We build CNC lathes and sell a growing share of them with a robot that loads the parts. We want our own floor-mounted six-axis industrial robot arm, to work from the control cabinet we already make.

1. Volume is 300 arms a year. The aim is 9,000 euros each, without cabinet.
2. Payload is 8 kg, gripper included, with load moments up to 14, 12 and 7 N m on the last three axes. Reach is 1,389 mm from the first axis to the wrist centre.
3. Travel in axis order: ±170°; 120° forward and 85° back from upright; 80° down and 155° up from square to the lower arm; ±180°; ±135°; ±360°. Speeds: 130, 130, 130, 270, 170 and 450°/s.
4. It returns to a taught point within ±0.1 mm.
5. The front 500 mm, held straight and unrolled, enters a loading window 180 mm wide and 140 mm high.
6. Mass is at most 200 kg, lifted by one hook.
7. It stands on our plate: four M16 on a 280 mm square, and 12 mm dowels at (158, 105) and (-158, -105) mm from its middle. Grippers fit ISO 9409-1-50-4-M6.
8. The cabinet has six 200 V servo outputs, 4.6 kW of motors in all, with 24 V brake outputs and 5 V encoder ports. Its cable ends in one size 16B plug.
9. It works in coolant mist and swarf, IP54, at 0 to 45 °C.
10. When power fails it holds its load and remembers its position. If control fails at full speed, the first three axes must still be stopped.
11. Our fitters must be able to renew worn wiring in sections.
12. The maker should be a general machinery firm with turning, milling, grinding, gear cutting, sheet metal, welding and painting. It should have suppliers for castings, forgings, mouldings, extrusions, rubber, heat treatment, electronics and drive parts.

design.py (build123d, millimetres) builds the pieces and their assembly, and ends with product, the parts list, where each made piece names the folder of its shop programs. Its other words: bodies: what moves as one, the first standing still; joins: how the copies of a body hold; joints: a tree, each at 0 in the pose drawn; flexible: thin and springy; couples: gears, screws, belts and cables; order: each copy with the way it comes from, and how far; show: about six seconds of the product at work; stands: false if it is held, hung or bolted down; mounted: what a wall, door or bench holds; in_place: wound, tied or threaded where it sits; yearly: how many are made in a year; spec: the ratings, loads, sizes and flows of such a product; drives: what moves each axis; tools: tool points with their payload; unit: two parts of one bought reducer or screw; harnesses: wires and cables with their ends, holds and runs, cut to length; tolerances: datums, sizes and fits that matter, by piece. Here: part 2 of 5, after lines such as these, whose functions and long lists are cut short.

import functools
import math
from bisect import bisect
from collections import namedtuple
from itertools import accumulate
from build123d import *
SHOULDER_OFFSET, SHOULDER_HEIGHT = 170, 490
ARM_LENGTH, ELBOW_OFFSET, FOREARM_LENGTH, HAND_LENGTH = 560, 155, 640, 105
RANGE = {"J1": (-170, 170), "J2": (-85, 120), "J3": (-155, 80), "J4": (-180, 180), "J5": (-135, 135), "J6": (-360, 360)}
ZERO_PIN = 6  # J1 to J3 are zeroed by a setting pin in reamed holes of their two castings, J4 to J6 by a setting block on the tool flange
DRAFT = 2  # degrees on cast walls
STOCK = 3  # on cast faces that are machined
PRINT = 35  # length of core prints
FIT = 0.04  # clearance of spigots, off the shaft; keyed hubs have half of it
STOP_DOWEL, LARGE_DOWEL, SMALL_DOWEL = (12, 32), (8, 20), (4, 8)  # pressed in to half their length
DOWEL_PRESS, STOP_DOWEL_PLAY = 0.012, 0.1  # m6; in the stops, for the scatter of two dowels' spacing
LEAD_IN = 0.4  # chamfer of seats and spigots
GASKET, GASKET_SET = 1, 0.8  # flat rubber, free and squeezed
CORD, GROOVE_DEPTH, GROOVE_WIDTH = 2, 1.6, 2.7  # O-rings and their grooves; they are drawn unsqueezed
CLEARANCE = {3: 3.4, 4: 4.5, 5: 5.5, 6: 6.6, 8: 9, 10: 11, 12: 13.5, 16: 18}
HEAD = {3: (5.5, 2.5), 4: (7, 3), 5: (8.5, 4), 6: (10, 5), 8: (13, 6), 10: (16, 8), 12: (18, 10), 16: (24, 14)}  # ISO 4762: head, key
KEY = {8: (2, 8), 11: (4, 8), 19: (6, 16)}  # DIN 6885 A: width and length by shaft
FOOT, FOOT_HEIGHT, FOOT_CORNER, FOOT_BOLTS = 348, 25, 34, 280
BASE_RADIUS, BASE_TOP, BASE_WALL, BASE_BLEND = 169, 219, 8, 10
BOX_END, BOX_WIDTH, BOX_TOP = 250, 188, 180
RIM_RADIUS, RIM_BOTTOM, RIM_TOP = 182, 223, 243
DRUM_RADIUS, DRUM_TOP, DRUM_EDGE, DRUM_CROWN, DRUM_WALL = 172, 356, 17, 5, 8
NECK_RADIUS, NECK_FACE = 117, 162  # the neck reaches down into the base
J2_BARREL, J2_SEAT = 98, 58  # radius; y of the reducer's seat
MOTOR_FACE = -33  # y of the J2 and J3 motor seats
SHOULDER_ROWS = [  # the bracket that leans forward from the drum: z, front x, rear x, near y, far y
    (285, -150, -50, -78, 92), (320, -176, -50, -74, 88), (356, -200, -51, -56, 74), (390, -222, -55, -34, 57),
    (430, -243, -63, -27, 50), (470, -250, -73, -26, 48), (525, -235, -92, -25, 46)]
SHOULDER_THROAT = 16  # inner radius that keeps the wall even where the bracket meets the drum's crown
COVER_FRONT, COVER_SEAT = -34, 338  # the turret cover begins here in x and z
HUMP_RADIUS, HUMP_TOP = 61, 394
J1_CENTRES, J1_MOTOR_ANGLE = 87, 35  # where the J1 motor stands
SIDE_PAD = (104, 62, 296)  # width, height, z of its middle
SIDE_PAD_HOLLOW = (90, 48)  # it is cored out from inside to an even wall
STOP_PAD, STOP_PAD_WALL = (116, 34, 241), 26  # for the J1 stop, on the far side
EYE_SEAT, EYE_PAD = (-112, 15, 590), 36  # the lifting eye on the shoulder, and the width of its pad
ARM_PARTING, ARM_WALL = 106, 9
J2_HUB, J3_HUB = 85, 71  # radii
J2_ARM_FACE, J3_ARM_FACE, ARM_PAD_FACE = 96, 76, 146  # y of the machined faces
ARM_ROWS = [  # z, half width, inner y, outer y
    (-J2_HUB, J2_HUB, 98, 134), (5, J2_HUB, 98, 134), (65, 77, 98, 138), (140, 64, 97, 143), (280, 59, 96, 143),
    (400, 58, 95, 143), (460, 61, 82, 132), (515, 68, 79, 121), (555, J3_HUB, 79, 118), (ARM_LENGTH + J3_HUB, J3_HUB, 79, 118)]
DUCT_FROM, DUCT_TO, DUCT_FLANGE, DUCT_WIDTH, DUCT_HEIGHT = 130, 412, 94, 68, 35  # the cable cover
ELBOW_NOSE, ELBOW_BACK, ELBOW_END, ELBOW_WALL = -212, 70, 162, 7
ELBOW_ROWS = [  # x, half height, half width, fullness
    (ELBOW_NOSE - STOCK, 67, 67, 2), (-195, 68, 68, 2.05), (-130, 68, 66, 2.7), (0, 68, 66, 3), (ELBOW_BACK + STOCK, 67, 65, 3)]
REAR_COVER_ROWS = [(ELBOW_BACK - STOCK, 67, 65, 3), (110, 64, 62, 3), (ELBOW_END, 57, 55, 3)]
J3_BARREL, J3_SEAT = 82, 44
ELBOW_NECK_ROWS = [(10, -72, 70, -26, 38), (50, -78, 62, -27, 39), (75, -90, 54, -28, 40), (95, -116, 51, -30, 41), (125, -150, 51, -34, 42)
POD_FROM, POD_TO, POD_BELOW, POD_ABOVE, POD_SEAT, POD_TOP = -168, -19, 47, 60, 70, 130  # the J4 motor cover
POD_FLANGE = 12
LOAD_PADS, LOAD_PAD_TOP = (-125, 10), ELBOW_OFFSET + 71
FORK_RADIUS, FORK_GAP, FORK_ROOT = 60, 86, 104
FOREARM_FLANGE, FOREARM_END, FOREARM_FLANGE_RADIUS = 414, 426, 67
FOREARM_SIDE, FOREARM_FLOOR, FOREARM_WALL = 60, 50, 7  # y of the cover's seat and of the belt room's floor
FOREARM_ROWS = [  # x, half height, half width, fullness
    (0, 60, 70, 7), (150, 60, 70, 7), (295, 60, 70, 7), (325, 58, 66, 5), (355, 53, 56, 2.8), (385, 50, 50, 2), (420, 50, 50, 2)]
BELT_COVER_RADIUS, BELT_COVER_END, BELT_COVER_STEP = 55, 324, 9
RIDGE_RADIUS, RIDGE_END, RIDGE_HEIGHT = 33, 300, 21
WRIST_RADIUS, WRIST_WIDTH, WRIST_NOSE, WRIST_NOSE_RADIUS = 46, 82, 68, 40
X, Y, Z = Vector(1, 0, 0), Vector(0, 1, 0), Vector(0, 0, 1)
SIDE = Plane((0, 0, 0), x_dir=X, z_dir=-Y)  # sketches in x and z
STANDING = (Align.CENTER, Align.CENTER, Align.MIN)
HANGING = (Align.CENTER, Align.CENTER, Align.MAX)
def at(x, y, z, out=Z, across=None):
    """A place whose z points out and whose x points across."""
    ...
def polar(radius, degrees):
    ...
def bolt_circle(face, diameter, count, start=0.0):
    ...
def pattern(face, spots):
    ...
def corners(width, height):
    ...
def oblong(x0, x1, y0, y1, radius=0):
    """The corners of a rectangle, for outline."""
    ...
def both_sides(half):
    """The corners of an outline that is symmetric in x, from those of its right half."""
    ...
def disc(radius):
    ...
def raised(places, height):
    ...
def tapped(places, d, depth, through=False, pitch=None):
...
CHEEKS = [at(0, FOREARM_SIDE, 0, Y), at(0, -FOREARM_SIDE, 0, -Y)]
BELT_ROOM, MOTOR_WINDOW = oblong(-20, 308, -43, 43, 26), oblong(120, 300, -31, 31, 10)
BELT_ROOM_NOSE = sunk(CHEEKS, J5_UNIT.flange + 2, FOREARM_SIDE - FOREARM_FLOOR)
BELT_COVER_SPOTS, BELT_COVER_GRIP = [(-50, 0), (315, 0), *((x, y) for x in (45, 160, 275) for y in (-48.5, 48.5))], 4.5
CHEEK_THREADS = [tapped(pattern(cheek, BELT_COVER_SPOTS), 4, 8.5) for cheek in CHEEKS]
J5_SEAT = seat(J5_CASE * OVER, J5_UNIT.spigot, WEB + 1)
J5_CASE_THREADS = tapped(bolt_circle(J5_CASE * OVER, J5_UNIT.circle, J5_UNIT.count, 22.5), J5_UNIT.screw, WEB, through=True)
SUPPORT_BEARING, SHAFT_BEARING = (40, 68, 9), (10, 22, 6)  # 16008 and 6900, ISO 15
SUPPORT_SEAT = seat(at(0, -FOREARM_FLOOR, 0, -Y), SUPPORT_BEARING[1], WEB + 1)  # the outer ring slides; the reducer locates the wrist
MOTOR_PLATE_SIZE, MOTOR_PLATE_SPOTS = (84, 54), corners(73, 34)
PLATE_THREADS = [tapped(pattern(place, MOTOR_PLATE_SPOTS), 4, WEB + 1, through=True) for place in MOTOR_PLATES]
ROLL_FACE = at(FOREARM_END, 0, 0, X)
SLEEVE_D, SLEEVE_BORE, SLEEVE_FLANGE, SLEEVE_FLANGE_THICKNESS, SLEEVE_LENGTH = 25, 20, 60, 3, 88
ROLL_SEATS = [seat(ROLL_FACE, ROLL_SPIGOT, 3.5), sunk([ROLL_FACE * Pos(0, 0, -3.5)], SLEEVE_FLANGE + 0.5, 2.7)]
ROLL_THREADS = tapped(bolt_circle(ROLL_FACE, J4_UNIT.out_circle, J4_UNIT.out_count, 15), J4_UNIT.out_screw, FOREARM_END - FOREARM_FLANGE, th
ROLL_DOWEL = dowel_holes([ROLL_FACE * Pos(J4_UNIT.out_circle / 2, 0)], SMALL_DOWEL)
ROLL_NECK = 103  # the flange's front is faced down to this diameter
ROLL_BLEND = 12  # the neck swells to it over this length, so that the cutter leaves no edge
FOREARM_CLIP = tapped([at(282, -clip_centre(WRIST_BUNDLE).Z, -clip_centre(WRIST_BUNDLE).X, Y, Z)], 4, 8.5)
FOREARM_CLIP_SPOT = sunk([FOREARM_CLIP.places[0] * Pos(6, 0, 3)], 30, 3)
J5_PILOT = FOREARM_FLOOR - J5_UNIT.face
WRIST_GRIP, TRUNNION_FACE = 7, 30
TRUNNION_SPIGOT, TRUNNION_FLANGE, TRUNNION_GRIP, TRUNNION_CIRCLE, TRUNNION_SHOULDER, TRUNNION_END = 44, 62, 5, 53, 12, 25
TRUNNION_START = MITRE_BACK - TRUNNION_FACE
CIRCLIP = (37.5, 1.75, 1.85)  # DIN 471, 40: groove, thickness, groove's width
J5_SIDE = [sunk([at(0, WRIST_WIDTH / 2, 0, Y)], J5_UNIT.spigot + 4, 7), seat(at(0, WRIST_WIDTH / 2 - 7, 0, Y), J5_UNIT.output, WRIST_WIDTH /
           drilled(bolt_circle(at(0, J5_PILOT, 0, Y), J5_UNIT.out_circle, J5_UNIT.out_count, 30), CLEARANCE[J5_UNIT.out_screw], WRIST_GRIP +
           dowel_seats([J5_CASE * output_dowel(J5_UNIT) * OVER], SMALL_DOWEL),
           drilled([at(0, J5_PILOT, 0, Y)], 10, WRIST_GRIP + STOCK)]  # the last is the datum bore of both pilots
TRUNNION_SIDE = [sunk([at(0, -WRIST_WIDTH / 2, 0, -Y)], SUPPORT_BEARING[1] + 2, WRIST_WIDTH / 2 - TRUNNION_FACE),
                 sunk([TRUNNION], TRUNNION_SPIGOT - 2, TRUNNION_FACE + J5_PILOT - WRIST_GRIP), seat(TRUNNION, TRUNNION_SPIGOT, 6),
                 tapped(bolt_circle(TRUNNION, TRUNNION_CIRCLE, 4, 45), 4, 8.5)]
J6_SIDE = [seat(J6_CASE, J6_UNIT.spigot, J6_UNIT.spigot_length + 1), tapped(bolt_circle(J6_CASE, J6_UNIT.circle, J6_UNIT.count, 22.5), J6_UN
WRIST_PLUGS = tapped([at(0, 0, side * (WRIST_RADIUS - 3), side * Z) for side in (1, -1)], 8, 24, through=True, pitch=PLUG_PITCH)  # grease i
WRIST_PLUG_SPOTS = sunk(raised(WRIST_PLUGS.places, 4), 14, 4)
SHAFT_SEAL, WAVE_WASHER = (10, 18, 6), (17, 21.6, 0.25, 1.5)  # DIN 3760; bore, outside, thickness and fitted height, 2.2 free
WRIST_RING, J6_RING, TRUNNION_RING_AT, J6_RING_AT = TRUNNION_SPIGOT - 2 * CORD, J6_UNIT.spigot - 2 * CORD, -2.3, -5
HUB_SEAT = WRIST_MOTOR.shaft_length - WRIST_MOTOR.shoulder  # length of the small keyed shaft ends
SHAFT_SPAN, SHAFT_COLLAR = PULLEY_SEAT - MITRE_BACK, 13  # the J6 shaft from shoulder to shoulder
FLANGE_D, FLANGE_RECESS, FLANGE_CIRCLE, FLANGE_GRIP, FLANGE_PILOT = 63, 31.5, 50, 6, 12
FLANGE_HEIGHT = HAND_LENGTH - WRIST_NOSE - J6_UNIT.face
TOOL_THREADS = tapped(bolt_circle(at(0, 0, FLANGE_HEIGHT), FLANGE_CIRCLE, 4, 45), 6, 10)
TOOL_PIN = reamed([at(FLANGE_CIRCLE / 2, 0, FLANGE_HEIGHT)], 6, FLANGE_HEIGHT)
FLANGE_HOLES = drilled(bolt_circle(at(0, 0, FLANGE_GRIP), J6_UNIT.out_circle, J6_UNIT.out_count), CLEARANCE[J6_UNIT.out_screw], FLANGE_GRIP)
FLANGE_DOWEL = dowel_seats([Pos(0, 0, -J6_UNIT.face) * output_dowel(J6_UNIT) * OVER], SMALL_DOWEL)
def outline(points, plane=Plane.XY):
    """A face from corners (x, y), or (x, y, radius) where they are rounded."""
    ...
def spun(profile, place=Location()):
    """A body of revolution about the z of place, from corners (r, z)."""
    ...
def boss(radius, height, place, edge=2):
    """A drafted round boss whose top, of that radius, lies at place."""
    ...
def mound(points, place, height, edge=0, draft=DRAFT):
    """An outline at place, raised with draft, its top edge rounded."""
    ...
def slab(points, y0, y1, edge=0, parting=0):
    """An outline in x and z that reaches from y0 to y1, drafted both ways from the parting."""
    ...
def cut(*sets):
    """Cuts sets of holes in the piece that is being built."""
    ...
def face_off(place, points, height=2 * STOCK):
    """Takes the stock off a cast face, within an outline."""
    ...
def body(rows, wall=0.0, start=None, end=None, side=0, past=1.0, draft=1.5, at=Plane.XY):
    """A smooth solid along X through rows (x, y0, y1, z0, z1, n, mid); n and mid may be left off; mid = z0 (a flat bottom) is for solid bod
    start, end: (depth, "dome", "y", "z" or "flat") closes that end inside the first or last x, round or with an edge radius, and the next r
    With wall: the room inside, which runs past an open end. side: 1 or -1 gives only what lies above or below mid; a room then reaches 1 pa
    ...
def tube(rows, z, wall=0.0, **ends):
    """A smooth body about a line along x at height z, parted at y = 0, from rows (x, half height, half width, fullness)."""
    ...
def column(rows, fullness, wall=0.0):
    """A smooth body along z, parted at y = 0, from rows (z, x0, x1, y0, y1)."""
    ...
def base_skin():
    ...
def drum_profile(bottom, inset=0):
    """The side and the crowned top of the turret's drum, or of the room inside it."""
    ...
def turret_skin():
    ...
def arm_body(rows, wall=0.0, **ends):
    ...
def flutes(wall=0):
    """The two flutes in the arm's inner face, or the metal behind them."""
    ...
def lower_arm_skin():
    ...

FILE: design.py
@functools.cache
def elbow_skin():
    with BuildPart() as part:
        add(tube(ELBOW_ROWS, ELBOW_OFFSET))
        add(column(ELBOW_NECK_ROWS, 4))
        add(spun([(0, MOTOR_FACE - STOCK), (J3_BARREL - 3, MOTOR_FACE - STOCK, 5), (J3_BARREL + 1, 0), (J3_BARREL, J3_SEAT + STOCK), (0, J3_SEAT + STOCK)], at(0, 0, 0, Y, -Z)))
        fillet(part.edges(Select.NEW), 4)
        add(mound(oblong(POD_FROM - POD_FLANGE - 2, POD_TO + POD_FLANGE + 2, -POD_ABOVE - 2, POD_BELOW + 2, 14), at(0, 5, ELBOW_OFFSET, Y), POD_SEAT + STOCK - 5))
        fillet(part.edges(Select.NEW), 6)
        for x in LOAD_PADS:
            add(slab(oblong(x - 13, x + 13, LOAD_PAD_TOP - 16, LOAD_PAD_TOP + STOCK, 5), -24, 24, 3))
    return part.part


@functools.cache
def forearm_skin():
    with BuildPart() as part:
        add(tube(FOREARM_ROWS, 0))
        nose = part.faces().filter_by(GeomType.PLANE).sort_by(Axis.X)[0] & Solid.make_box(2, 200, 100, Plane((-1, -100, 0)))
        revolve(nose.faces(), Axis((0, 0, 0), -Y), 180)
    return part.part


@functools.cache
def wrist_skin():
    half, nose = WRIST_WIDTH / 2 + 3.5, WRIST_NOSE + 3.5
    with BuildPart() as part:
        add(spun(oblong(0, WRIST_RADIUS, -half - 1, half + 1), at(0, 0, 0, Y)))
        add(spun([(0, 0), (WRIST_NOSE_RADIUS - 4, 0), (WRIST_NOSE_RADIUS, 40, 100), (WRIST_NOSE_RADIUS, nose + 1), (0, nose + 1)], at(0, 0, 0, -X)))
        add(Rot(90, 0, 0) * slab(oblong(-nose, nose, -half, half), -50, 50), mode=Mode.INTERSECT)
    return part.part


@functools.cache
def turret_cover_skin():
    with BuildPart() as part:
        add(spun([(0, COVER_SEAT - STOCK), (DRUM_RADIUS + 0.5, COVER_SEAT - STOCK), *drum_profile((0,))[1:]], Rot(0, 0, 180)))
        split(bisect_by=Plane((COVER_FRONT + 2, 0, COVER_SEAT), z_dir=X.rotate(Axis.Y, DRAFT)))
        add(boss(HUMP_RADIUS - 1, HUMP_TOP - DRUM_TOP + 8, at(*polar(J1_CENTRES, J1_MOTOR_ANGLE), HUMP_TOP), 14))
        fillet(part.edges(Select.NEW), 5)
    return part.part


@functools.cache
def cable_cover_skin():
    """Origin in the middle of its seat, y along the arm."""
    half = (DUCT_TO - DUCT_FROM) / 2
    with BuildPart() as part:
        extrude(outline([(-DUCT_WIDTH / 2, 0), (DUCT_WIDTH / 2, 0), (DUCT_WIDTH / 2 - 5, DUCT_HEIGHT, 22), (5 - DUCT_WIDTH / 2, DUCT_HEIGHT, 22)], SIDE), half, both=True)
        extrude(outline([(2 - half, 0), (half - 2, 0), (half - 14, 40), (14 - half, 40)], Plane.YZ), DUCT_WIDTH, both=True, mode=Mode.INTERSECT)
        add(mound(oblong(-DUCT_FLANGE / 2, DUCT_FLANGE / 2, -half, half, 10), at(0, 0, -STOCK), STOCK + 5, 1.5))
    return part.part


def rear_cover_body(wall=0.0):
    """Origin in the middle of its seat, z to the rear, x up."""
    rows = [(x - ELBOW_BACK, -h, h, -w, w, n, 0) for x, h, w, n in REAR_COVER_ROWS]
    return body(rows, wall, end=(14, "flat"), at=Plane((0, 0, 0), x_dir=Z, z_dir=Y))


@functools.cache
def motor_cover_skin():
    """Origin on its seat above J3, y down."""
    with BuildPart() as part:
        add(mound(oblong(POD_FROM, POD_TO, -POD_ABOVE, POD_BELOW, 14), at(0, 0, 0), POD_TOP - POD_SEAT, 9))
        add(mound(oblong(POD_FROM - POD_FLANGE, POD_TO + POD_FLANGE, -POD_ABOVE - 1, POD_BELOW + 1, 12), at(0, 0, -STOCK), STOCK + 6))
    return part.part


def belt_cover_outline(inset=0):
    r, end = BELT_COVER_RADIUS - inset, BELT_COVER_END - inset
    return [(-r, -r, r), (end, -r, 40 - inset), (end, r, 40 - inset), (-r, r, r)]


@functools.cache
def belt_cover_skin():
    """Origin on its seat, on the J5 axis."""
    with BuildPart() as part:
        add(mound(belt_cover_outline(), at(0, 0, -STOCK), STOCK + BELT_COVER_STEP, 5))
        add(mound(oblong(-RIDGE_RADIUS, RIDGE_END, -RIDGE_RADIUS, RIDGE_RADIUS, RIDGE_RADIUS), at(0, 0, 5), RIDGE_HEIGHT - 5, 8, 14))
        fillet(part.edges(Select.NEW), 4)
    return part.part


# ================================================================ Castings: cores, then the machined piece
def core_print(radius, start):
    """The profile of a tapered print that begins at start and points to +z."""
    return [(radius, start), (radius - 3, start + PRINT), (0, start + PRINT + radius / 25)]


@functools.cache
def base_cores():
    width, height = BOX_ROOM
    inner, underside = BASE_RADIUS - BASE_WALL, DECK_TOP - DECK_GRIP
    outlet_rib = spun(oblong(0, GREASE_RIB, GREASE_WAY_AT - WALL_SPOT, 0), J1_OUTLET.places[0])
    feed_rib = mound(oblong(-FEED_RIB[0] / 2, FEED_RIB[0] / 2, FEED_RIB[1], BASE_RADIUS, 7), at(0, 0, FOOT_HEIGHT - 5), ZERO_LEVEL - FOOT_HEIGHT + 16, 3, 1.1)
    with BuildPart() as lower:  # cable room under the deck
        add(spun([(0, -PRINT), (inner - 20, -PRINT), (BOTTOM_OPENING / 2, -STOCK), (BOTTOM_OPENING / 2, 20), (inner - 1, 32, 8), (inner - 2, underside + 2, 8), (0, underside + 2)]))
        extrude(outline(oblong(-width / 2, width / 2, -height / 2, height / 2, 8), Plane(BOX_FACE * Pos(0, 0, PRINT))), -(PRINT + BOX_END - BASE_RADIUS))
        extrude(outline(oblong(-60, 60, 4 - height / 2, 0, 8), Plane(BOX_FACE)), -130)
        add(boss(72, 8, DECK_UNDERSIDE * Pos(0, 0, STOCK)), mode=Mode.SUBTRACT)
        add(mound(oblong(-18, STOCK, -LUG_SIZE[0] / 2, LUG_SIZE[0] / 2, 3), at(*LUG_FACE.position, -Z) * Pos(0, 0, -16), 16 + LUG_SIZE[1] / 2, 2), mode=Mode.SUBTRACT)
        add([outlet_rib, feed_rib], mode=Mode.SUBTRACT)
        for angle in range(60, 360, 60):  # ribs under the deck
            extrude(outline([(76, underside + 4), (100, underside - 22), (inner + 2, 40), (inner + 2, underside + 4)], SIDE.rotated((0, 0, angle))), 4, both=True, mode=Mode.SUBTRACT)
    with BuildPart() as upper:  # room for the J1 reducer
        add(spun([(0, underside - STOCK), (DECK_HOLE / 2, underside - STOCK), (DECK_HOLE / 2, DECK_TOP + STOCK), (71, DECK_TOP + STOCK), (72, DECK_TOP + PILOT + 2), (84, DECK_TOP + PILOT + 2, 2),
                  (86, DECK_TOP - 3, 4), (inner - 2, DECK_TOP - 3, 8), *core_print(inner - 4.5, BASE_TOP + STOCK)]))
        add([outlet_rib, feed_rib, boss(9, inner - BACKING, at(0, BACKING, ZERO_LEVEL, -Y))], mode=Mode.SUBTRACT)
        backing = [(-inner, 120), (-BACKING, 180, 20), (-BACKING, BASE_TOP + STOCK), (-inner, BASE_TOP + STOCK)]
        extrude(outline(backing, Plane.YZ), inner, both=True, mode=Mode.SUBTRACT)
    return [lower.part, upper.part]


def make_base():
    with BuildPart() as part:
        add(base_skin())
        add(base_cores(), mode=Mode.SUBTRACT)
        face_off(at(0, 0, 0, -Z), disc(300))
        face_off(at(0, 0, BASE_TOP), disc(BASE_RADIUS))
        face_off(DECK_SEAT.places[0], disc(88))
        face_off(DECK_UNDERSIDE, disc(DECK_FACE))
        face_off(BASE_STOP, STOP_NOTCH, J1_STOP_THICKNESS)
        face_off(LUG_FACE, oblong(-LUG_SIZE[0] / 2 - 2, LUG_SIZE[0] / 2 + 2, -LUG_SIZE[1], LUG_SIZE[1] / 2))
        face_off(BOX_FACE, disc(BOX_WIDTH), 3 * STOCK)
        cut(DECK_SEAT, DECK_HOLES, DECK_DOWEL, DECK_WAY, FOOT_HOLES, FOOT_DOWELS, FOOT_SPOTS, BOTTOM_RECESS, BOTTOM_THREADS, BASE_BRACKET_THREADS, EARTH_THREADS,
            BASE_STOP_THREADS, BASE_ZERO, FAR_SPOTS, J1_OUTLET, OUTER_EARTH, WELL_DRAIN, BOX_THREADS)
        cut(J1_OUTLET_WAY)
    return part.part


def gear_room(unit, case_y, radius):
    """The core of a shoulder or elbow barrel, about y: grease room, reducer bore and the way for the input gear."""
    wall, bore = MOTOR_FACE + MOTOR_WALL, unit.spigot / 2 - STOCK
    step = case_y - unit.spigot_length + 8
    return [(0, MOTOR_FACE - PRINT), (14, MOTOR_FACE - PRINT), (16, wall), (radius, wall, 3), (radius, step - 10, 6), (bore, step), *core_print(bore, case_y + STOCK)]


@functools.cache
def turret_cores():
    inner, j2_axis = DRUM_RADIUS - DRUM_WALL, at(-SHOULDER_OFFSET, 0, SHOULDER_HEIGHT, Y, Z)
    with BuildPart() as pads:  # seats of the J1 motor and the plug tray
        add(boss(82, 10, at(*polar(J1_CENTRES, J1_MOTOR_ANGLE), MOTOR_SEAT + 2)))
        add([boss(14, 10, place) for place in raised(TURRET_TRAY_THREADS.places, 2)])
        Cylinder(inner - 5, 600, mode=Mode.INTERSECT)
    with BuildPart() as tub:  # room for the J1 motor and the harness
        add(spun([(0, TUB_FLOOR), *drum_profile((TUB_FLOOR, 2.5), DRUM_WALL)]))
        add(column(SHOULDER_ROWS, 4.5, DRUM_WALL + 1))
        fillet(tub.edges(Select.NEW).sort_by(Axis.X)[-2:], SHOULDER_THROAT)
        add(spun(oblong(0, J2_BARREL - 1, -60, 80), j2_axis), mode=Mode.SUBTRACT)
        add(spun([(0, COVER_SEAT + STOCK), *core_print(DRUM_RADIUS + 15, COVER_SEAT + STOCK)], Rot(0, 0, 180)).split(Plane.YZ.offset(COVER_FRONT)))
        for side in (Y, -Y):
            add(mound([(x, y, 6) for x, y in corners(*SIDE_PAD_HOLLOW)], at(0, side.Y * (inner - 11), SIDE_PAD[2], side), 11.5, 3))
        add(pads.part, mode=Mode.SUBTRACT)
        rib_end, backing = INLET_DROP - GREASE_RIB - INLET_SPOT, J1_STOP.position.Y - STOP_PAD_WALL
        add(spun([(0, rib_end), (GREASE_RIB, rib_end, 5), (GREASE_RIB, 0), (0, 0)], J1_INLET.places[0]), mode=Mode.SUBTRACT)
        extrude(outline([(backing, RIM_BOTTOM), (inner + 1, RIM_BOTTOM), (inner + 1, 266), (backing, 254, 5)], Plane.YZ), inner, both=True, mode=Mode.SUBTRACT)
        for place in COVER_THREADS.places:
            add(spun([(0, -26), (9, -20, 3), (9, STOCK), (0, STOCK)], place), mode=Mode.SUBTRACT)
        back, lip, low = COVER_FRONT - DRUM_WALL, COVER_FRONT + 8.5, COVER_SEAT - 6  # a ledge closes the cover's seat along its front
        ledge = [(back, low, 3), (lip, low, 2), (lip, COVER_SEAT + STOCK), (COVER_FRONT, COVER_SEAT + STOCK), (COVER_FRONT, DRUM_TOP), (back, DRUM_TOP)]
        extrude(outline(ledge, SIDE), DRUM_RADIUS, both=True, mode=Mode.SUBTRACT)
        add(mound(oblong(-24, 19, -11, 11, 5), TURRET_CLIP.places[0] * Pos(0, 0, -14), 14 + STOCK), mode=Mode.SUBTRACT)  # lug for the trunk's clip
        with Locations((-135, -54, TUB_FLOOR - 1), (-135, 70, TUB_FLOOR - 1)):  # webs under the bracket's walls
            Box(70, 8, DRUM_TOP - TUB_FLOOR + SHOULDER_THROAT, align=STANDING, mode=Mode.SUBTRACT)
    bore, low = J1_UNIT.spigot / 2 - STOCK, NECK_FACE - STOCK - PRINT
    gears = spun([(0, low - 4), (bore - 3, low), (bore, NECK_FACE - STOCK), (bore, NECK_FACE + 14), (bore + 5, NECK_FACE + 15), (bore + 5, NECK_FACE + 24), (bore + 15, NECK_FACE + 30, 5),
                  (bore + 15, GEAR_CEILING, 8), (35, GEAR_CEILING), (33, GEAR_CEILING - 4), (20, GEAR_CEILING - 4), (20, TUB_FLOOR), (0, TUB_FLOOR)])
    return [tub.part, gears, spun(gear_room(J2_UNIT, J2_SEAT, J2_BARREL - 16), j2_axis)]


def make_turret():
    with BuildPart() as part:
        add(turret_skin())
        add(turret_cores(), mode=Mode.SUBTRACT)
        face_off(J1_SEAT, disc(NECK_RADIUS + 2), 3 * STOCK)
        face_off(at(0, 0, COVER_SEAT), oblong(COVER_FRONT + 1, 200, -200, 200))
        face_off(at(0, 0, MOTOR_SEAT), [(-20, -100), (110, -100), (162, 0), (155, 48), (133, 93), (98, 130), (50, 154), (-20, 140)])
        face_off(J2_MOTOR * OVER, disc(J2_BARREL))
        face_off(J2_CASE, disc(J2_BARREL + 2))
        face_off(J1_STOP, corners(STOP_PAD[0] + 4, STOP_PAD[1] + 4))
        face_off(EYE_THREAD.places[0], corners(EYE_PAD + 4, 2 * EYE_PAD))
        cut(J1_CASE_SEAT, J1_CASE_THREADS, J1_SEAL_SPOT, J1_SEAL_SEAT, TUBE_WAY, *J1_MOTOR_SEATS, PINION_WAY, J1_INLET_SPOT, J1_INLET, J1_INLET_DROP, TURRET_CLIP_SPOT, TURRET_CLIP,
            TURRET_TRAY_THREADS, COVER_THREADS, J1_STOP_THREADS, J1_STOP_DOWELS, TURRET_ZERO, EYE_THREAD, *OUTLET_SPOTS, TURRET_OUTLET, J2_GLAND, *J2_MOTOR_SEATS, *J2_CASE_SEATS,
            *J2_PIN_SEATS, J2_PLUGS)
        cut(J1_INLET_WAY)
    return part.part


@functools.cache
def lower_arm_cores():
    with BuildPart() as core:  # the shaft is a closed box; the prints pass through two windows under the cable cover
        add(arm_body(ARM_ROWS[3:7], ARM_WALL, start=(ARM_WALL + 5, "flat"), end=(ARM_WALL + 5, "flat")))
        add(flutes(ARM_WALL), mode=Mode.SUBTRACT)
        for z in (212, 330):
            add(mound(oblong(-20, 20, -36, 36, 20), at(0, 120, z, Y), ARM_PAD_FACE - 120 + PRINT))
    return [core.part, *(boss(recess.d / 2 - STOCK - 1, 45, recess.places[0] * Pos(0, 0, STOCK - recess.depth) * OVER, 4) for recess in (J2_HUB_SEATS[2], J3_HUB_SEATS[2]))]


@functools.cache
def lower_arm_blank():
    with BuildPart() as part:
        add(lower_arm_skin())
        for place in raised(ARM_BUFFERS, STOCK):
            add(boss(ARM_BUFFER.d / 2 + 2, 20, place))
    return part.part


def make_lower_arm():
    with BuildPart() as part:
        add(lower_arm_blank())
        add(lower_arm_cores(), mode=Mode.SUBTRACT)
        face_off(J2_HUB_SEATS[0].places[0], disc(J2_HUB))
        face_off(J3_HUB_SEATS[0].places[0], disc(J3_HUB))
        for place, seats in zip(ARM_BUFFERS, ARM_BUFFER_SEATS):
            face_off(place, disc(ARM_BUFFER_SPOT / 2))
            cut(*seats)
        face_off(DUCT, oblong(-60, 60, -160, 160))
        cut(*J2_HUB_SEATS, *J3_HUB_SEATS, DUCT_THREADS, ARM_CLIPS, ARM_EARTH, ARM_DRAIN)
    return part.part


@functools.cache
def elbow_cores():
    bulkhead, window = J4_CASE.position.X + BULKHEAD, [(x - math.copysign(2, x + 90), y - math.copysign(2, y), r) for x, y, r in POD_WINDOW]
    rows = [(bulkhead - 1, 68, 67, 2.3), *ELBOW_ROWS[2:], (ELBOW_BACK + PRINT, 64, 62, 3)]
    with BuildPart() as room:  # cable room, open to the rear and to the J4 motor
        add(tube(rows, ELBOW_OFFSET, ELBOW_WALL))
        add(column(ELBOW_NECK_ROWS[1:], 4, ELBOW_WALL + 1))
        add(spun(oblong(0, J3_BARREL - 3, -60, 60), at(0, 0, 0, Y, -Z)), mode=Mode.SUBTRACT)
        for place in POD_THREADS.places:
            add(boss(7, 14, place * Pos(0, 0, -15) * OVER), mode=Mode.SUBTRACT)
        add(mound(window, POD * Pos(0, 0, -34), 34 + PRINT, draft=1.1))
        with Locations(J4_BRACKET * Pos(J4_BRACKET_FOOT / 2, 0, 2)):  # bridge for the motor bracket
            Box(J4_BRACKET_FOOT + 4, 130, 10, align=HANGING, mode=Mode.SUBTRACT)
        with Locations(ELBOW_BRACKET * Pos(54, 0, STOCK)):  # lug for the clamp bracket
            Box(30, 36, 17, align=HANGING, mode=Mode.SUBTRACT)
        with Locations(ELBOW_TRAY * at(PLATE - STOCK, 0, 2 * PLATE + 12, -X, Z)):  # lug for the plug tray
            Box(20, ELBOW_TRAY_FLANGE[0], 17, align=HANGING, mode=Mode.SUBTRACT)
        for place in BACK_THREADS.places:
            add(spun([(0, -26), (9, -20, 3), (9, STOCK), (0, STOCK)], place), mode=Mode.SUBTRACT)
        for x in LOAD_PADS:
            add(mound(oblong(-10, 10, -24, 24, 6), at(x, 0, LOAD_PAD_TOP, -Z), 17, 3), mode=Mode.SUBTRACT)
        add(boss(43, 8, J4_CASE * Pos(0, 0, -BULKHEAD - 2) * OVER, 1), mode=Mode.SUBTRACT)
        add(spun([(0, -BULKHEAD - 5), (J4_UNIT.spigot / 2 - STOCK, -BULKHEAD - 5), (J4_UNIT.spigot / 2 - STOCK, STOCK), (NOSE_BORE.d / 2 - STOCK, STOCK, 4),
                  *core_print(NOSE_BORE.d / 2 - STOCK, NOSE_BORE.depth + STOCK)], J4_CASE))
    with BuildPart() as barrel:
        add(spun(gear_room(J3_UNIT, J3_SEAT, J3_BARREL - 13), at(0, 0, 0, Y, -Z)))
        for place in raised(J3_MOTOR_SEATS[1].places, -MOTOR_WALL - J3_MOTOR_BOSS[1]):
            add(boss(J3_MOTOR_BOSS[0], MOTOR_WALL, place * OVER), mode=Mode.SUBTRACT)
    return [room.part, barrel.part]

def make_elbow_housing():
    with BuildPart() as part:
        add(elbow_skin())
        add(elbow_cores(), mode=Mode.SUBTRACT)
        face_off(NOSE_BORE.places[0], disc(75))
        face_off(BACK_FACE, oblong(-75, 75, -75, 75))
        face_off(J3_MOTOR * OVER, disc(J3_BARREL))
        face_off(J3_CASE, disc(J3_BARREL + 1))
        face_off(POD, oblong(-200, 10, -70, 60))
        face_off(at(0, 0, LOAD_PAD_TOP), oblong(-150, 40, -30, 30))
        extrude(outline(POD_WINDOW, Plane(POD)), BRIDGE_FACE - POD_SEAT, mode=Mode.SUBTRACT)
        cut(NOSE_BORE, J4_SEAT, J4_CASE_HOLES, BULKHEAD_BACK, POD_THREADS, BRIDGE_THREADS, BACK_THREADS, ELBOW_BRACKET_THREADS, ELBOW_TRAY_THREADS, LOAD_THREADS,
            *J3_MOTOR_SEATS, *J3_CASE_SEATS, *J3_PIN_SEATS, J3_PLUGS)
    return part.part


@functools.cache
def forearm_cores():
    half = FORK_GAP / 2
    with BuildPart() as fork:
        extrude(outline([(-FORK_RADIUS - 25, -half), (FORK_ROOT, -half, 8), (FORK_ROOT, half, 8), (-FORK_RADIUS - 25, half)]), FORK_RADIUS + 20, both=True)
        for side in (Y, -Y):
            add(spun([(0, 0), (J5_UNIT.spigot / 2 - STOCK, 0), *core_print(J5_UNIT.spigot / 2 - 5, FOREARM_FLOOR + 2)], at(0, 0, 0, side)))
    with BuildPart() as room:  # motor room, open to both belt rooms and to the neck
        high = FORK_RADIUS - FOREARM_WALL
        add(tube([(FORK_ROOT + 8, high, half, 12), (295, high, half, 12), (325, high - 2, half, 6), (355, 46, 42, 2.8), (385, 42, 41, 2), (FOREARM_FLANGE - 2, 41, 40, 2)], 0))
        add(spun([(0, -20), (24, -20), *core_print(24, STOCK)], ROLL_FACE))
        for cheek in CHEEKS:
            add(mound(MOTOR_WINDOW, cheek * Pos(0, 0, -22), PRINT, draft=1.1))
        with Locations(FOREARM_CLIP.places[0] * Pos(-15, 0, 1.5)):  # rib for the cable clip
            Box(62, CLIP_WIDTH, 14, align=HANGING, mode=Mode.SUBTRACT)
    return [fork.part, room.part]


@functools.cache
def forearm_blank():
    with BuildPart() as part:
        add(forearm_skin())
        Box(1000, 2 * (FOREARM_SIDE + 2), 300, mode=Mode.INTERSECT)
        add(spun(oblong(0, FOREARM_FLANGE_RADIUS, 400, 440), at(0, 0, 0, X, Z)) & slab(oblong(FOREARM_FLANGE - 4.5, FOREARM_END + 4.5, -80, 80), -70, 70))
        start, end = FOREARM_FLANGE - ROLL_BLEND, FOREARM_FLANGE - 1
        add(spun([(0, start), (ROLL_NECK / 2 - 2, start), (ROLL_NECK / 2 + 1, end), (0, end)], at(0, 0, 0, X, Y)))
        for cheek in CHEEKS:
            floor = cheek * Pos(0, 0, FOREARM_FLOOR + 2 - FOREARM_SIDE)
            add(boss(BELT_ROOM_NOSE.d / 2 - STOCK, 12, floor * OVER, 3), mode=Mode.SUBTRACT)
            add(mound(oblong(-10, 306, -41, 41, 26), floor * Pos(0, 0, 12) * OVER, 12, 3), mode=Mode.SUBTRACT)
    return part.part


def make_forearm():
    with BuildPart() as part:
        add(forearm_blank())
        add(forearm_cores(), mode=Mode.SUBTRACT)
        face_off(ROLL_FACE, disc(75))
        for cheek in CHEEKS:
            face_off(cheek, oblong(-70, 370, -70, 70))
            extrude(outline(BELT_ROOM, Plane(cheek)), FOREARM_FLOOR - FOREARM_SIDE, mode=Mode.SUBTRACT)
        add(spun(oblong(ROLL_NECK / 2, 80, FOREARM_FLANGE - 5, FOREARM_FLANGE), at(0, 0, 0, X, Z)), mode=Mode.SUBTRACT)
        cut(BELT_ROOM_NOSE, *CHEEK_THREADS, J5_SEAT, J5_CASE_THREADS, SUPPORT_SEAT, *PLATE_THREADS, *ROLL_SEATS, ROLL_THREADS, ROLL_DOWEL, FOREARM_CLIP_SPOT, FOREARM_CLIP)
    return part.part


@functools.cache
def wrist_cores():
    with BuildPart() as core:  # room for the mitre gears
        add(spun([(0, WRIST_GRIP + STOCK - J5_PILOT), (18, WRIST_GRIP + STOCK - J5_PILOT), *core_print(18, WRIST_WIDTH / 2)], at(0, 0, 0, -Y)))
        add(spun([(0, 0), (18.5, 0), (18.5, 30), (26, 36, 4), *core_print(J6_UNIT.spigot / 2 - STOCK, WRIST_NOSE)], at(0, 0, 0, -X)))
    return [core.part]


def make_wrist_body():
    with BuildPart() as part:
        add(wrist_skin())
        add(wrist_cores(), mode=Mode.SUBTRACT)
        for holes in (J5_SIDE, TRUNNION_SIDE, J6_SIDE):
            face_off(holes[0].places[0], disc(50))
            cut(*holes)
        cut(WRIST_PLUG_SPOTS, WRIST_PLUGS)
    return part.part


# ---------------------------------------------------------------- Cast covers
COVER_WALL = 5  # turret, rear and motor covers lie on closed, machined seats with a film of sealant
TURRET_COVER_HOLES = [passing(COVER_THREADS, COVER_GRIP), sunk(raised(COVER_THREADS.places, 20), 10, 20 - COVER_GRIP)]
CABLE_COVER_HOLES = [drilled(pattern(at(0, 0, DUCT_GRIP), DUCT_SPOTS), CLEARANCE[4], DUCT_GRIP), sunk(pattern(at(0, 0, DUCT_GRIP + 2), DUCT_SPOTS), 8, 2)]
REAR_COVER_HOLES = drilled(pattern(at(0, 0, 0, -Z), BACK_SPOTS), CLEARANCE[5], REAR_GRIP)
SCALLOPS, SCALLOP = [at(x, y, REAR_GRIP, Z, Vector(x, y)) for x, y in BACK_SPOTS], (12, 18, 45)  # for the screw heads: width, length, depth
MOTOR_COVER_HOLES = [drilled(pattern(at(0, 0, 0, -Z), [(x, -y) for x, y in POD_SPOTS]), CLEARANCE[4], POD_GRIP + 1), sunk(pattern(at(0, 0, POD_GRIP + 2), POD_SPOTS), 8, 2)]
BELT_COVER_HOLES = [drilled(pattern(at(0, 0, BELT_COVER_GRIP), BELT_COVER_SPOTS), CLEARANCE[4], BELT_COVER_GRIP), sunk(pattern(at(0, 0, 10), BELT_COVER_SPOTS), 10, 10 - BELT_COVER_GRIP)]


def faced_cover(blank, z, *sets):
    with BuildPart() as part:
        add(blank)
        face_off(at(0, 0, z, -Z), disc(400))
        cut(*sets)
    return part.part


@functools.cache
def turret_cover_blank():
    with BuildPart() as room:
        add(spun([(0, COVER_SEAT - 5), (DRUM_RADIUS - COVER_WALL + 0.6, COVER_SEAT - 5), *drum_profile((0,), COVER_WALL)[1:]], Rot(0, 0, 180)))
        split(bisect_by=Plane((COVER_FRONT + 2 + COVER_WALL, 0, COVER_SEAT), z_dir=X.rotate(Axis.Y, DRAFT)))
        add(boss(HUMP_RADIUS - 1 - COVER_WALL, HUMP_TOP - COVER_SEAT, at(*polar(J1_CENTRES, J1_MOTOR_ANGLE), HUMP_TOP - COVER_WALL), 9))
        for place in COVER_THREADS.places:
            add(boss(10, 30, place * Pos(0, 0, -6) * OVER, 0.5), mode=Mode.SUBTRACT)
    with BuildPart() as part:
        add(turret_cover_skin())
        add(room.part, mode=Mode.SUBTRACT)
    return part.part


def make_turret_cover():
    return faced_cover(turret_cover_blank(), COVER_SEAT, *TURRET_COVER_HOLES)


@functools.cache
def cable_cover_blank():
    half, top = DUCT_WIDTH / 2 - 4, DUCT_HEIGHT - 4
    with BuildPart() as part:
        add(cable_cover_skin())
        extrude(outline([(-half - 0.5, -4), (half + 0.5, -4), (half - 4.5, top, 18), (4.5 - half, top, 18)], SIDE), 200, both=True, mode=Mode.SUBTRACT)
    return part.part


def make_cable_cover():
    return faced_cover(cable_cover_blank(), 0, *CABLE_COVER_HOLES)


@functools.cache
def rear_cover_blank():
    with BuildPart() as room:
        add(rear_cover_body(COVER_WALL))
        for x, y in BACK_SPOTS:  # corner ribs for the screws
            add(mound(slot(10, 0, REAR_RIB, 10), at(x, y, 94, -Z, Vector(x, y)), 100), mode=Mode.SUBTRACT)
        add(mound(oblong(-70, -56, -16, 16, 4), at(0, 0, 100, -Z), 106, draft=1.5).moved(Pos(3, 0, 0)), mode=Mode.SUBTRACT)  # pad for the gland
    with BuildPart() as part:
        add(rear_cover_body())
        add(room.part, mode=Mode.SUBTRACT)
    return part.part


def make_rear_cover():
    width, length, depth = SCALLOP
    with BuildPart() as part:
        add(faced_cover(rear_cover_blank(), 0, REAR_COVER_HOLES, J3_GLAND_SPOT, J3_GLAND))
        for place in SCALLOPS:
            face_off(place, slot(length / 2, 0, width, length / 2), depth)
    return part.part


@functools.cache
def motor_cover_blank():
    with BuildPart() as part:
        add(motor_cover_skin())
        add(boss(18, 14, POD_INLET.places[0] * Pos(0, 0, 2)))
        add(mound(oblong(POD_FROM + 4, POD_TO - 4, 4 - POD_ABOVE, POD_BELOW - 4, 10), at(0, 0, -4), POD_TOP - POD_SEAT, 3), mode=Mode.SUBTRACT)
    return part.part


def make_motor_cover():
    return faced_cover(motor_cover_blank(), 0, *MOTOR_COVER_HOLES, sunk(raised(POD_INLET.places, 3), 40, 3), POD_INLET)


@functools.cache
def belt_cover_blank():
    inner = RIDGE_RADIUS - 2
    with BuildPart() as part:
        add(belt_cover_skin())
        add(mound(oblong(-43, BELT_COVER_END - 16, -43, 43, 36), at(0, 0, -4), 8, 2), mode=Mode.SUBTRACT)
        add(boss(45.5, 8, at(0, 0, 3), 1), mode=Mode.SUBTRACT)
        add(mound(oblong(-inner, RIDGE_END - 2, -inner, inner, inner), at(0, 0, -4), RIDGE_HEIGHT, 3, 14), mode=Mode.SUBTRACT)
    return part.part


def make_belt_cover():
    return faced_cover(belt_cover_blank(), 0, *BELT_COVER_HOLES)


# ================================================================ Turned and milled pieces
def chamfered(points, size=LEAD_IN):
    """A profile whose corners marked "c" are chamfered."""
    out = []
    for k, point in enumerate(points):
        here = Vector(*point[:2])
        if point[2:] == ("c",):
            out += [tuple(here + (Vector(*points[n % len(points)][:2]) - here).normalized() * size)[:2] for n in (k - 1, k + 1)]
        else:
            out.append(point)
    return out


def turn(profile):
    """Revolves a profile (r, z) about z in the piece that is being built."""
    revolve(outline(chamfered(profile), SIDE), Axis.Z)


def spigot_groove(d, z):
    """The groove for an O-ring round a spigot."""
    return spun(oblong(d / 2 - GROOVE_DEPTH, d / 2 + 1, z - GROOVE_WIDTH / 2, z + GROOVE_WIDTH / 2))


def keyway_top(shaft):
    """From the axis to the floor of a hub's keyway, DIN 6885."""
    return shaft / 2 + {2: 1.0, 4: 1.8, 6: 2.8}[KEY[shaft][0]]


def key_floor(shaft):
    return shaft / 2 - {2: 1.2, 4: 2.5, 6: 3.5}[KEY[shaft][0]]


def key_outline(shaft, middle):
    width, length = KEY[shaft]
    return outline(oblong(-width / 2, width / 2, -length / 2, length / 2, width / 2), Plane(middle * at(key_floor(shaft), 0, 0, X)))


def hub_keyway(shaft, length):
    extrude(outline(oblong(0, keyway_top(shaft), -KEY[shaft][0] / 2, KEY[shaft][0] / 2)), length, mode=Mode.SUBTRACT)


def end_thread(shaft, end):
    return tapped([end], 6, 16) if shaft > 11 else tapped([end], 3, 7.5)


def shaft_end(shaft, length, shoulder):
    """Key pocket and end thread of a shaft end that stands on that shoulder."""
    extrude(key_outline(shaft, shoulder * Pos(0, 0, length / 2)), shaft / 2, mode=Mode.SUBTRACT)
    cut(end_thread(shaft, shoulder * Pos(0, 0, length)))


def involute_face(teeth, z):
    """The face of a spur gear of 20 degrees pressure angle, with a tooth on +x."""
    pitch, alpha = MODULE * teeth / 2, math.radians(20)
    base, root, tip = pitch * math.cos(alpha), pitch - 1.25 * MODULE, pitch + MODULE
    involute = lambda angle: math.tan(angle) - angle
    half = lambda r: math.degrees((math.pi * MODULE / 2 - BACKLASH) / 2 / pitch + involute(alpha) - involute(math.acos(base / max(r, base))))
    radii, edges = (max(base, root), pitch, tip), []
    for k in range(teeth):
        spot = lambda r, side, tooth=k: Vector(*polar(r, 360 * tooth / teeth + side * half(r)), z)
        edges += [Edge.make_three_point_arc(*(spot(r, side) for r in radii)) for side in (-1, 1)]
        edges += [Edge.make_line(spot(tip, -1), spot(tip, 1)), Edge.make_line(spot(root, 1), spot(root, -1, k + 1))]
        edges += [Edge.make_line(spot(root, side), spot(base, side)) for side in (-1, 1) if base > root]
    return Face(Wire(edges))


PINION_PROFILE = [(LARGE_MOTOR.shaft / 2, 0, "c"), (MODULE * (PINION_TEETH / 2 + 1), 0), (MODULE * (PINION_TEETH / 2 + 1), PINION_WIDTH), (LARGE_MOTOR.shaft / 2, PINION_WIDTH, "c")]
GEAR_TIP, GEAR_TOP = MODULE * (GEAR_TEETH / 2 + 1), GEAR_HUB + GEAR_WIDTH
GEAR_PROFILE = [(GEAR_BORE / 2, 0, "c"), (GEAR_HUB_D / 2, 0), (GEAR_HUB_D / 2, GEAR_HUB, 2), (GEAR_TIP, GEAR_HUB), (GEAR_TIP, GEAR_TOP),
                (GEAR_RECESS / 2, GEAR_TOP), (GEAR_RECESS / 2, GEAR_WEB, 2), (GEAR_BORE / 2, GEAR_WEB)]


# Both J1 gears are finish-hobbed in tempered steel, so no quench moves their flanks; these see 580 MPa at peak torque.
def make_j1_pinion():
    with BuildPart() as part:
        turn(PINION_PROFILE)
        extrude(involute_face(PINION_TEETH, -1), PINION_WIDTH + 2, dir=Z, mode=Mode.INTERSECT)
        hub_keyway(LARGE_MOTOR.shaft, PINION_WIDTH)
    return part.part


def make_centre_gear():
    with BuildPart() as part:
        turn(GEAR_PROFILE)
        cut(GEAR_HOLES)
        extrude(involute_face(GEAR_TEETH, -1), GEAR_TOP + 2, dir=Z, mode=Mode.INTERSECT)
    return part.part


# The lands under the lip seals are induction hardened to 52 HRC and plunge ground, free of lead; the wheel runs out in a relief.
RELIEF_WIDTH, RELIEF_DEPTH, LAND_WIDTH, LAND_SKIN, LAND_HRC = 1.6, 0.2, 14, 0.55, 52
TUBE_LAND = GEAR_CEILING - DECK_TOP
TUBE_PROFILE = [(TUBE_BORE / 2, -TUBE_FLANGE_THICKNESS, 2), (TUBE_FLANGE / 2, -TUBE_FLANGE_THICKNESS, "c"), (TUBE_FLANGE / 2, 0), ((TUBE_D - FIT) / 2, 0),
                ((TUBE_D - FIT) / 2, TUBE_LENGTH - 2), (TUBE_D / 2 - 0.8, TUBE_LENGTH), (TUBE_BORE / 2, TUBE_LENGTH, "c")]


def relief_groove(d, z):
    add(spun(oblong(d / 2 - RELIEF_DEPTH, d / 2 + 1, z, z + RELIEF_WIDTH)), mode=Mode.SUBTRACT)


def make_cable_tube():
    with BuildPart() as part:
        turn(TUBE_PROFILE)
        relief_groove(TUBE_D, 0)
        cut(TUBE_HOLES)
    return part.part


SLEEVE_PROFILE = [(SLEEVE_BORE / 2, -SLEEVE_FLANGE_THICKNESS, 2), (SLEEVE_FLANGE / 2, -SLEEVE_FLANGE_THICKNESS, "c"), (SLEEVE_FLANGE / 2, 0), (SLEEVE_D / 2, 0),
                  (SLEEVE_D / 2, SLEEVE_LENGTH, "c"), (SLEEVE_BORE / 2, SLEEVE_LENGTH, 1.5)]


def make_cable_sleeve():
    with BuildPart() as part:
        turn(SLEEVE_PROFILE)
    return part.part


def pulley_radius(teeth):
    return teeth * BELT_PITCH / (2 * math.pi) - PITCH_LINE


def pulley_profile(teeth, bore):
    tip = pulley_radius(teeth)
    return [(bore / 2, 0, "c"), (tip + RIM_RISE, 0), (tip + RIM_RISE, PULLEY_RIM), (tip, PULLEY_RIM), (tip, PULLEY_WIDTH), (bore / 2, PULLEY_WIDTH)]


ROLL_PULLEY_HOLES = drilled(bolt_circle(at(0, 0, PULLEY_WIDTH), ROLL_CIRCLE, 4, 45), CLEARANCE[3], PULLEY_WIDTH)


@functools.cache
def pulley(teeth, bore):
    tip, r = pulley_radius(teeth), PULLEY_GROOVE / 2
    groove = [(tip - PULLEY_GROOVE_DEPTH, -r, r), (tip + 1, -r), (tip + 1, r), (tip - PULLEY_GROOVE_DEPTH, r, r)]
    with BuildPart() as part:
        turn(pulley_profile(teeth, bore))
        with BuildSketch(Plane.XY.offset(PULLEY_RIM)):
            with PolarLocations(0, teeth):
                add(outline(groove))
        extrude(amount=PULLEY_WIDTH, mode=Mode.SUBTRACT)
        if bore in KEY:
            hub_keyway(bore, PULLEY_WIDTH)
        else:
            cut(ROLL_PULLEY_HOLES)
    return part.part


def make_wrist_pulley():
    return pulley(PULLEY_TEETH, WRIST_MOTOR.shaft)


def make_j4_motor_pulley():
    return pulley(PULLEY_TEETH, ROLL_MOTOR.shaft)


def make_j4_hollow_pulley():
    return pulley(ROLL_PULLEY_TEETH, ROLL_PILOT)


JOURNAL, BEARING_BORE = SUPPORT_BEARING[0] / 2, SHAFT_BEARING[1] / 2
CIRCLIP_AT = TRUNNION_SHOULDER + SUPPORT_BEARING[2]
# The inner bearing locates the mitre gear; a wave washer under the outer one takes up the lengths' scatter, and pulls the way the gear thrusts.
TRUNNION_BORE, BEARING_SEAT, WASHER_SEAT = 16, TRUNNION_START + SHAFT_BEARING[2], TRUNNION_END - SHAFT_BEARING[2] - WAVE_WASHER[3]
SLIDING_BORE = BEARING_BORE + 0.005  # 22 G6
# The seal's seat opens to the belt side, so the seal is renewed with the shaft drawn out, and the trunnion stays in.
SEAL_SEAT = WASHER_SEAT - SHAFT_SEAL[2] - 1
TRUNNION_PROFILE = [
    (BEARING_BORE, TRUNNION_START, "c"), ((TRUNNION_SPIGOT - FIT) / 2, TRUNNION_START, "c"), ((TRUNNION_SPIGOT - FIT) / 2, 0), (TRUNNION_FLANGE / 2, 0),
    (TRUNNION_FLANGE / 2, TRUNNION_GRIP), (JOURNAL + 2.5, TRUNNION_GRIP), (JOURNAL + 2.5, TRUNNION_SHOULDER), (JOURNAL, TRUNNION_SHOULDER), (JOURNAL, TRUNNION_END, "c"),
    (SLIDING_BORE, TRUNNION_END, "c"), (SLIDING_BORE, WASHER_SEAT), (SHAFT_SEAL[1] / 2, WASHER_SEAT, "c"), (SHAFT_SEAL[1] / 2, SEAL_SEAT), (TRUNNION_BORE / 2, SEAL_SEAT),
    (TRUNNION_BORE / 2, BEARING_SEAT), (BEARING_BORE, BEARING_SEAT)]
TRUNNION_HOLES = drilled(bolt_circle(at(0, 0, TRUNNION_GRIP), TRUNNION_CIRCLE, 4, 45), CLEARANCE[4], TRUNNION_GRIP)


def make_trunnion():
    with BuildPart() as part:
        turn(TRUNNION_PROFILE)
        add(spun(oblong(CIRCLIP[0] / 2, JOURNAL + 1, CIRCLIP_AT, CIRCLIP_AT + CIRCLIP[2])), mode=Mode.SUBTRACT)
        add(spigot_groove(TRUNNION_SPIGOT, TRUNNION_RING_AT), mode=Mode.SUBTRACT)
        cut(TRUNNION_HOLES)
    return part.part


STUB, BEARING_SPAN = (WRIST_MOTOR.shaft - FIT / 2) / 2, TRUNNION_END - TRUNNION_START
SHAFT_PROFILE = [(0, -HUB_SEAT), (STUB, -HUB_SEAT, "c"), (STUB, 0), (SHAFT_BEARING[0] / 2, 0, "c"), (SHAFT_BEARING[0] / 2, BEARING_SPAN), (SHAFT_COLLAR / 2, BEARING_SPAN),
                 (SHAFT_COLLAR / 2, SHAFT_SPAN), (STUB, SHAFT_SPAN), (STUB, SHAFT_SPAN + HUB_SEAT, "c"), (0, SHAFT_SPAN + HUB_SEAT)]
SHAFT_SHOULDERS, SHAFT_LAND = [OVER, Pos(0, 0, SHAFT_SPAN)], SEAL_SEAT + SHAFT_SEAL[2] / 2 - TRUNNION_START


def make_j6_shaft():
    with BuildPart() as part:
        turn(SHAFT_PROFILE)
        relief_groove(SHAFT_BEARING[0], BEARING_SPAN - RELIEF_WIDTH)
        for shoulder in SHAFT_SHOULDERS:
            shaft_end(WRIST_MOTOR.shaft, HUB_SEAT, shoulder)
    return part.part


FLANGE_PROFILE = [(FLANGE_PILOT / 2, 0, "c"), (FLANGE_D / 2, 0, "c"), (FLANGE_D / 2, FLANGE_HEIGHT, "c"), (FLANGE_RECESS / 2, FLANGE_HEIGHT, "c"),
                  (FLANGE_RECESS / 2, FLANGE_GRIP), (FLANGE_PILOT / 2, FLANGE_GRIP)]


def make_tool_flange():
    with BuildPart() as part:
        turn(FLANGE_PROFILE)
        cut(TOOL_THREADS, TOOL_PIN, FLANGE_HOLES, FLANGE_DOWEL)
    return part.part


ON_J1_STOP = Pos(0, 0, J1_STOP_THICKNESS) * J1_STOP.inverse()
J1_STOP_HOLES = [drilled([ON_J1_STOP * place for place in J1_STOP_THREADS.places], CLEARANCE[J1_STOP_THREADS.d], J1_STOP_THICKNESS),
                 dowel_holes([J1_STOP.inverse() * place * OVER for place in J1_STOP_DOWELS.places], STOP_DOWEL)._replace(d=STOP_DOWEL[0] + STOP_DOWEL_PLAY)]


def make_j1_stop():
    with BuildPart() as part:
        extrude(outline(J1_STOP_OUTLINE), J1_STOP_THICKNESS)
        cut(*J1_STOP_HOLES)
    return part.part


# The flanks of the base stop's nose lie parallel to the tongue as it strikes. At 40 kN tongue and nose see under 300 MPa in bending.
STRIKE = 180 - RANGE["J1"][1] - 0.7
ON_BASE_STOP = [BASE_STOP.inverse() * place for place in BASE_STOP_THREADS.places]
BASE_STOP_HOLES = [drilled([place * OVER for place in ON_BASE_STOP], CLEARANCE[BASE_STOP_THREADS.d], BASE_STOP_FOOT[1]),
                   sunk(raised(ON_BASE_STOP, BASE_STOP_FOOT[1]), HEAD[BASE_STOP_THREADS.d][0] + 1, BASE_STOP_FOOT[1] - BASE_STOP_GRIP)]
NOSE_FLANKS = [Pos(0, -BASE_STOP_SEAT, J1_STOP_THICKNESS / 2) * Rot(0, 0, -side * STRIKE)
               * at(-side * (J1_TONGUE / 2 + BUFFER_PAD[1]), J1_STOP.position.Y + J1_STOP_THICKNESS / 2, 0, side * X) for side in (1, -1)]


def base_stop_outline(stock=0):
    """stock: on the seat and the ends, which are milled."""
    end, top, corner = BASE_STOP_FOOT[0] / 2, BASE_STOP_FOOT[1], BASE_STOP_CORNER
    tip = (NOSE_FLANKS[0] * Pos(BUFFER_PAD[0] / 2 + 2, 0)).position
    root = tip.X - (tip.Y - top) * math.tan(math.radians(STRIKE))
    return both_sides([(end - corner - stock, -stock), (end + stock, corner + stock), (end + stock, top), (root, top, 8), (tip.X, tip.Y, 1.5)])


def make_base_stop():
    with BuildPart() as part:
        extrude(outline(base_stop_outline()), J1_STOP_THICKNESS)
        cut(*BASE_STOP_HOLES)
    return part.part


def case_nose(unit):
    return unit.output + 12


def stop_outline(unit, stop):
    """A ring with a nose beyond each end of the buffer's way."""
    rim, half, tip = unit.flange / 2 + 1, stop.nose / 2, stop.radius + 2
    beyond, blend = OVERRUN + math.degrees(math.asin((half + ARM_BUFFER.d / 2) / stop.radius)), math.asin((half + 6) / rim)
    root, first, second = (rim - half * math.sin(blend)) / math.cos(blend), stop.travel[0] - beyond, stop.travel[1] + beyond
    points = []
    for here, following in ((first, second), (second, first + 360)):
        points += [(*tuple(Vector(x, y).rotate(Axis.Z, here))[:2], r) for x, y, r in ((root, -half, 4), (tip, -half, 2), (tip, half, 2), (root, half, 4))]
        step = (following - here - 2 * math.degrees(blend)) / 3
        points += [(*polar(rim / math.cos(math.radians(step / 2)), here + math.degrees(blend) + (k + 0.5) * step), rim) for k in range(3)]
    return points


def stop_holes(unit, stop):
    """Bore, screw holes, their counterbores, the way for the setting pin, and the blind holes that shut the dowels in."""
    top = at(0, 0, STOP_HEIGHT)
    places = bolt_circle(top, unit.circle, unit.count, 180 / unit.count)
    return [seat(top, case_nose(unit), STOP_HEIGHT + 0.5), drilled(places, CLEARANCE[unit.screw], STOP_HEIGHT), sunk(places, HEAD[unit.screw][0] + 1, STOP_HEIGHT - STOP_GRIP),
            drilled(pattern(top, [zero_spot(unit)]), CLEARANCE[ZERO_PIN], STOP_HEIGHT), reamed(ring_dowels(unit, OVER), stop.dowel[0] + STOP_DOWEL_PLAY, DOWEL_IN_RING + 0.3)]


def stop_ring(unit, stop):
    """It is centred on the reducer's nose and pinned by two dowels. All sixteen case screws clamp it, on faces that are masked from the paint."""
    with BuildPart() as part:
        extrude(outline(stop_outline(unit, stop)), STOP_HEIGHT)
        cut(*stop_holes(unit, stop))
    return part.part


def make_j2_stop():
    return stop_ring(J2_UNIT, J2_STOP)


def make_j3_stop():
    return stop_ring(J3_UNIT, J3_STOP)


# ================================================================ Sheet pieces
def slot(x, y, d, along_x=0.0, along_y=0.0):
    return oblong(x - d / 2 - along_x, x + d / 2 + along_x, y - d / 2 - along_y, y + d / 2 + along_y, d / 2)


def round_holes(spots, d):
    return [slot(x, y, d) for x, y in spots]


def spots_of(holes):
    return [tuple(place.position)[:2] for place in holes.places]


def motor_spots(motor):
    return [polar(motor.circle / 2, angle) for angle in (45, 135, 225, 315)]


Flat = namedtuple("Flat", "outline openings thickness")
PULLEY_RIM_FLAT = Flat(disc(pulley_radius(PULLEY_TEETH) + RIM_RISE), [slot(0, 0, CLEARANCE[3])], PULLEY_RIM)
HOLLOW_RIM_FLAT = Flat(disc(pulley_radius(ROLL_PULLEY_TEETH) + RIM_RISE), [slot(0, 0, ROLL_BORE + 3), *round_holes(spots_of(ROLL_PULLEY_HOLES), CLEARANCE[3])], PULLEY_RIM)
PINION_WASHER_FLAT = Flat(disc(PINION_WASHER[0] / 2), [slot(0, 0, CLEARANCE[6])], PINION_WASHER[1])
MOTOR_PLATE_FLAT = Flat([(x, y, 4) for x, y in corners(*MOTOR_PLATE_SIZE)],
                        [slot(0, 0, WRIST_MOTOR.spigot + 0.3), *round_holes(motor_spots(WRIST_MOTOR), CLEARANCE[4]), *(slot(x, y, CLEARANCE[4], along_y=TENSION) for x, y in MOTOR_PLATE_SPOTS)], PLATE)

J4_PLATE_FLAT = Flat([(x, y, 4) for x, y in corners(ROLL_MOTOR.flange, J4_BRACKET_WIDTH - 3)], [slot(0, 0, ROLL_MOTOR.spigot + 0.3), *round_holes(motor_spots(ROLL_MOTOR), CLEARANCE[4])], PLATE)
BOTTOM_FLAT = Flat(disc(BOTTOM_RECESS.d / 2 - 1), round_holes(spots_of(BOTTOM_THREADS), CLEARANCE[5]), BOTTOM_THICKNESS)
BOTTOM_GASKET_FLAT = Flat(BOTTOM_FLAT.outline, [disc(BOTTOM_OPENING / 2), *BOTTOM_FLAT.openings], GASKET)
PANEL_FLAT = Flat([(x, y, 6) for x, y in corners(*PANEL_SIZE)], [[(x, y + SOCKET_AT, 3) for x, y in corners(*SOCKET_CUTOUT)], *round_holes(PANEL_SPOTS, CLEARANCE[5])], PANEL_THICKNESS)
PANEL_GASKET_FLAT = Flat(PANEL_FLAT.outline, [[(x, y, 8) for x, y in corners(*BOX_ROOM)], *round_holes(PANEL_SPOTS, CLEARANCE[5])], GASKET)
CELL_PAD_FLAT = Flat(corners(*CELL_PAD), [], GASKET)
COVER_GASKET_FLAT = Flat(belt_cover_outline(0.5), [[(-45.5, -45.5, 45.5), (22, -45.5), (34, -43), (308, -43, 26), (308, 43, 26), (34, 43), (22, 45.5), (-45.5, 45.5, 45.5)],
                                                   *round_holes(BELT_COVER_SPOTS, CLEARANCE[4])], GASKET)


def flat_piece(flat, *sets):
    with BuildPart() as part:
        with BuildSketch():
            add(outline(flat.outline))
            add([outline(opening) for opening in flat.openings], mode=Mode.SUBTRACT)
        extrude(amount=flat.thickness)
        cut(*sets)
    return part.part


def make_pulley_rim():
    return flat_piece(PULLEY_RIM_FLAT)


def make_hollow_pulley_rim():
    return flat_piece(HOLLOW_RIM_FLAT)


def make_pinion_end_plate():
    return flat_piece(PINION_WASHER_FLAT)


def make_motor_plate():
    return flat_piece(MOTOR_PLATE_FLAT)


def make_j4_motor_plate():
    return flat_piece(J4_PLATE_FLAT, J4_LOCK_THREADS)


def make_bottom_gasket():
    return flat_piece(BOTTOM_GASKET_FLAT)


def make_bottom_cover():
    return flat_piece(BOTTOM_FLAT)
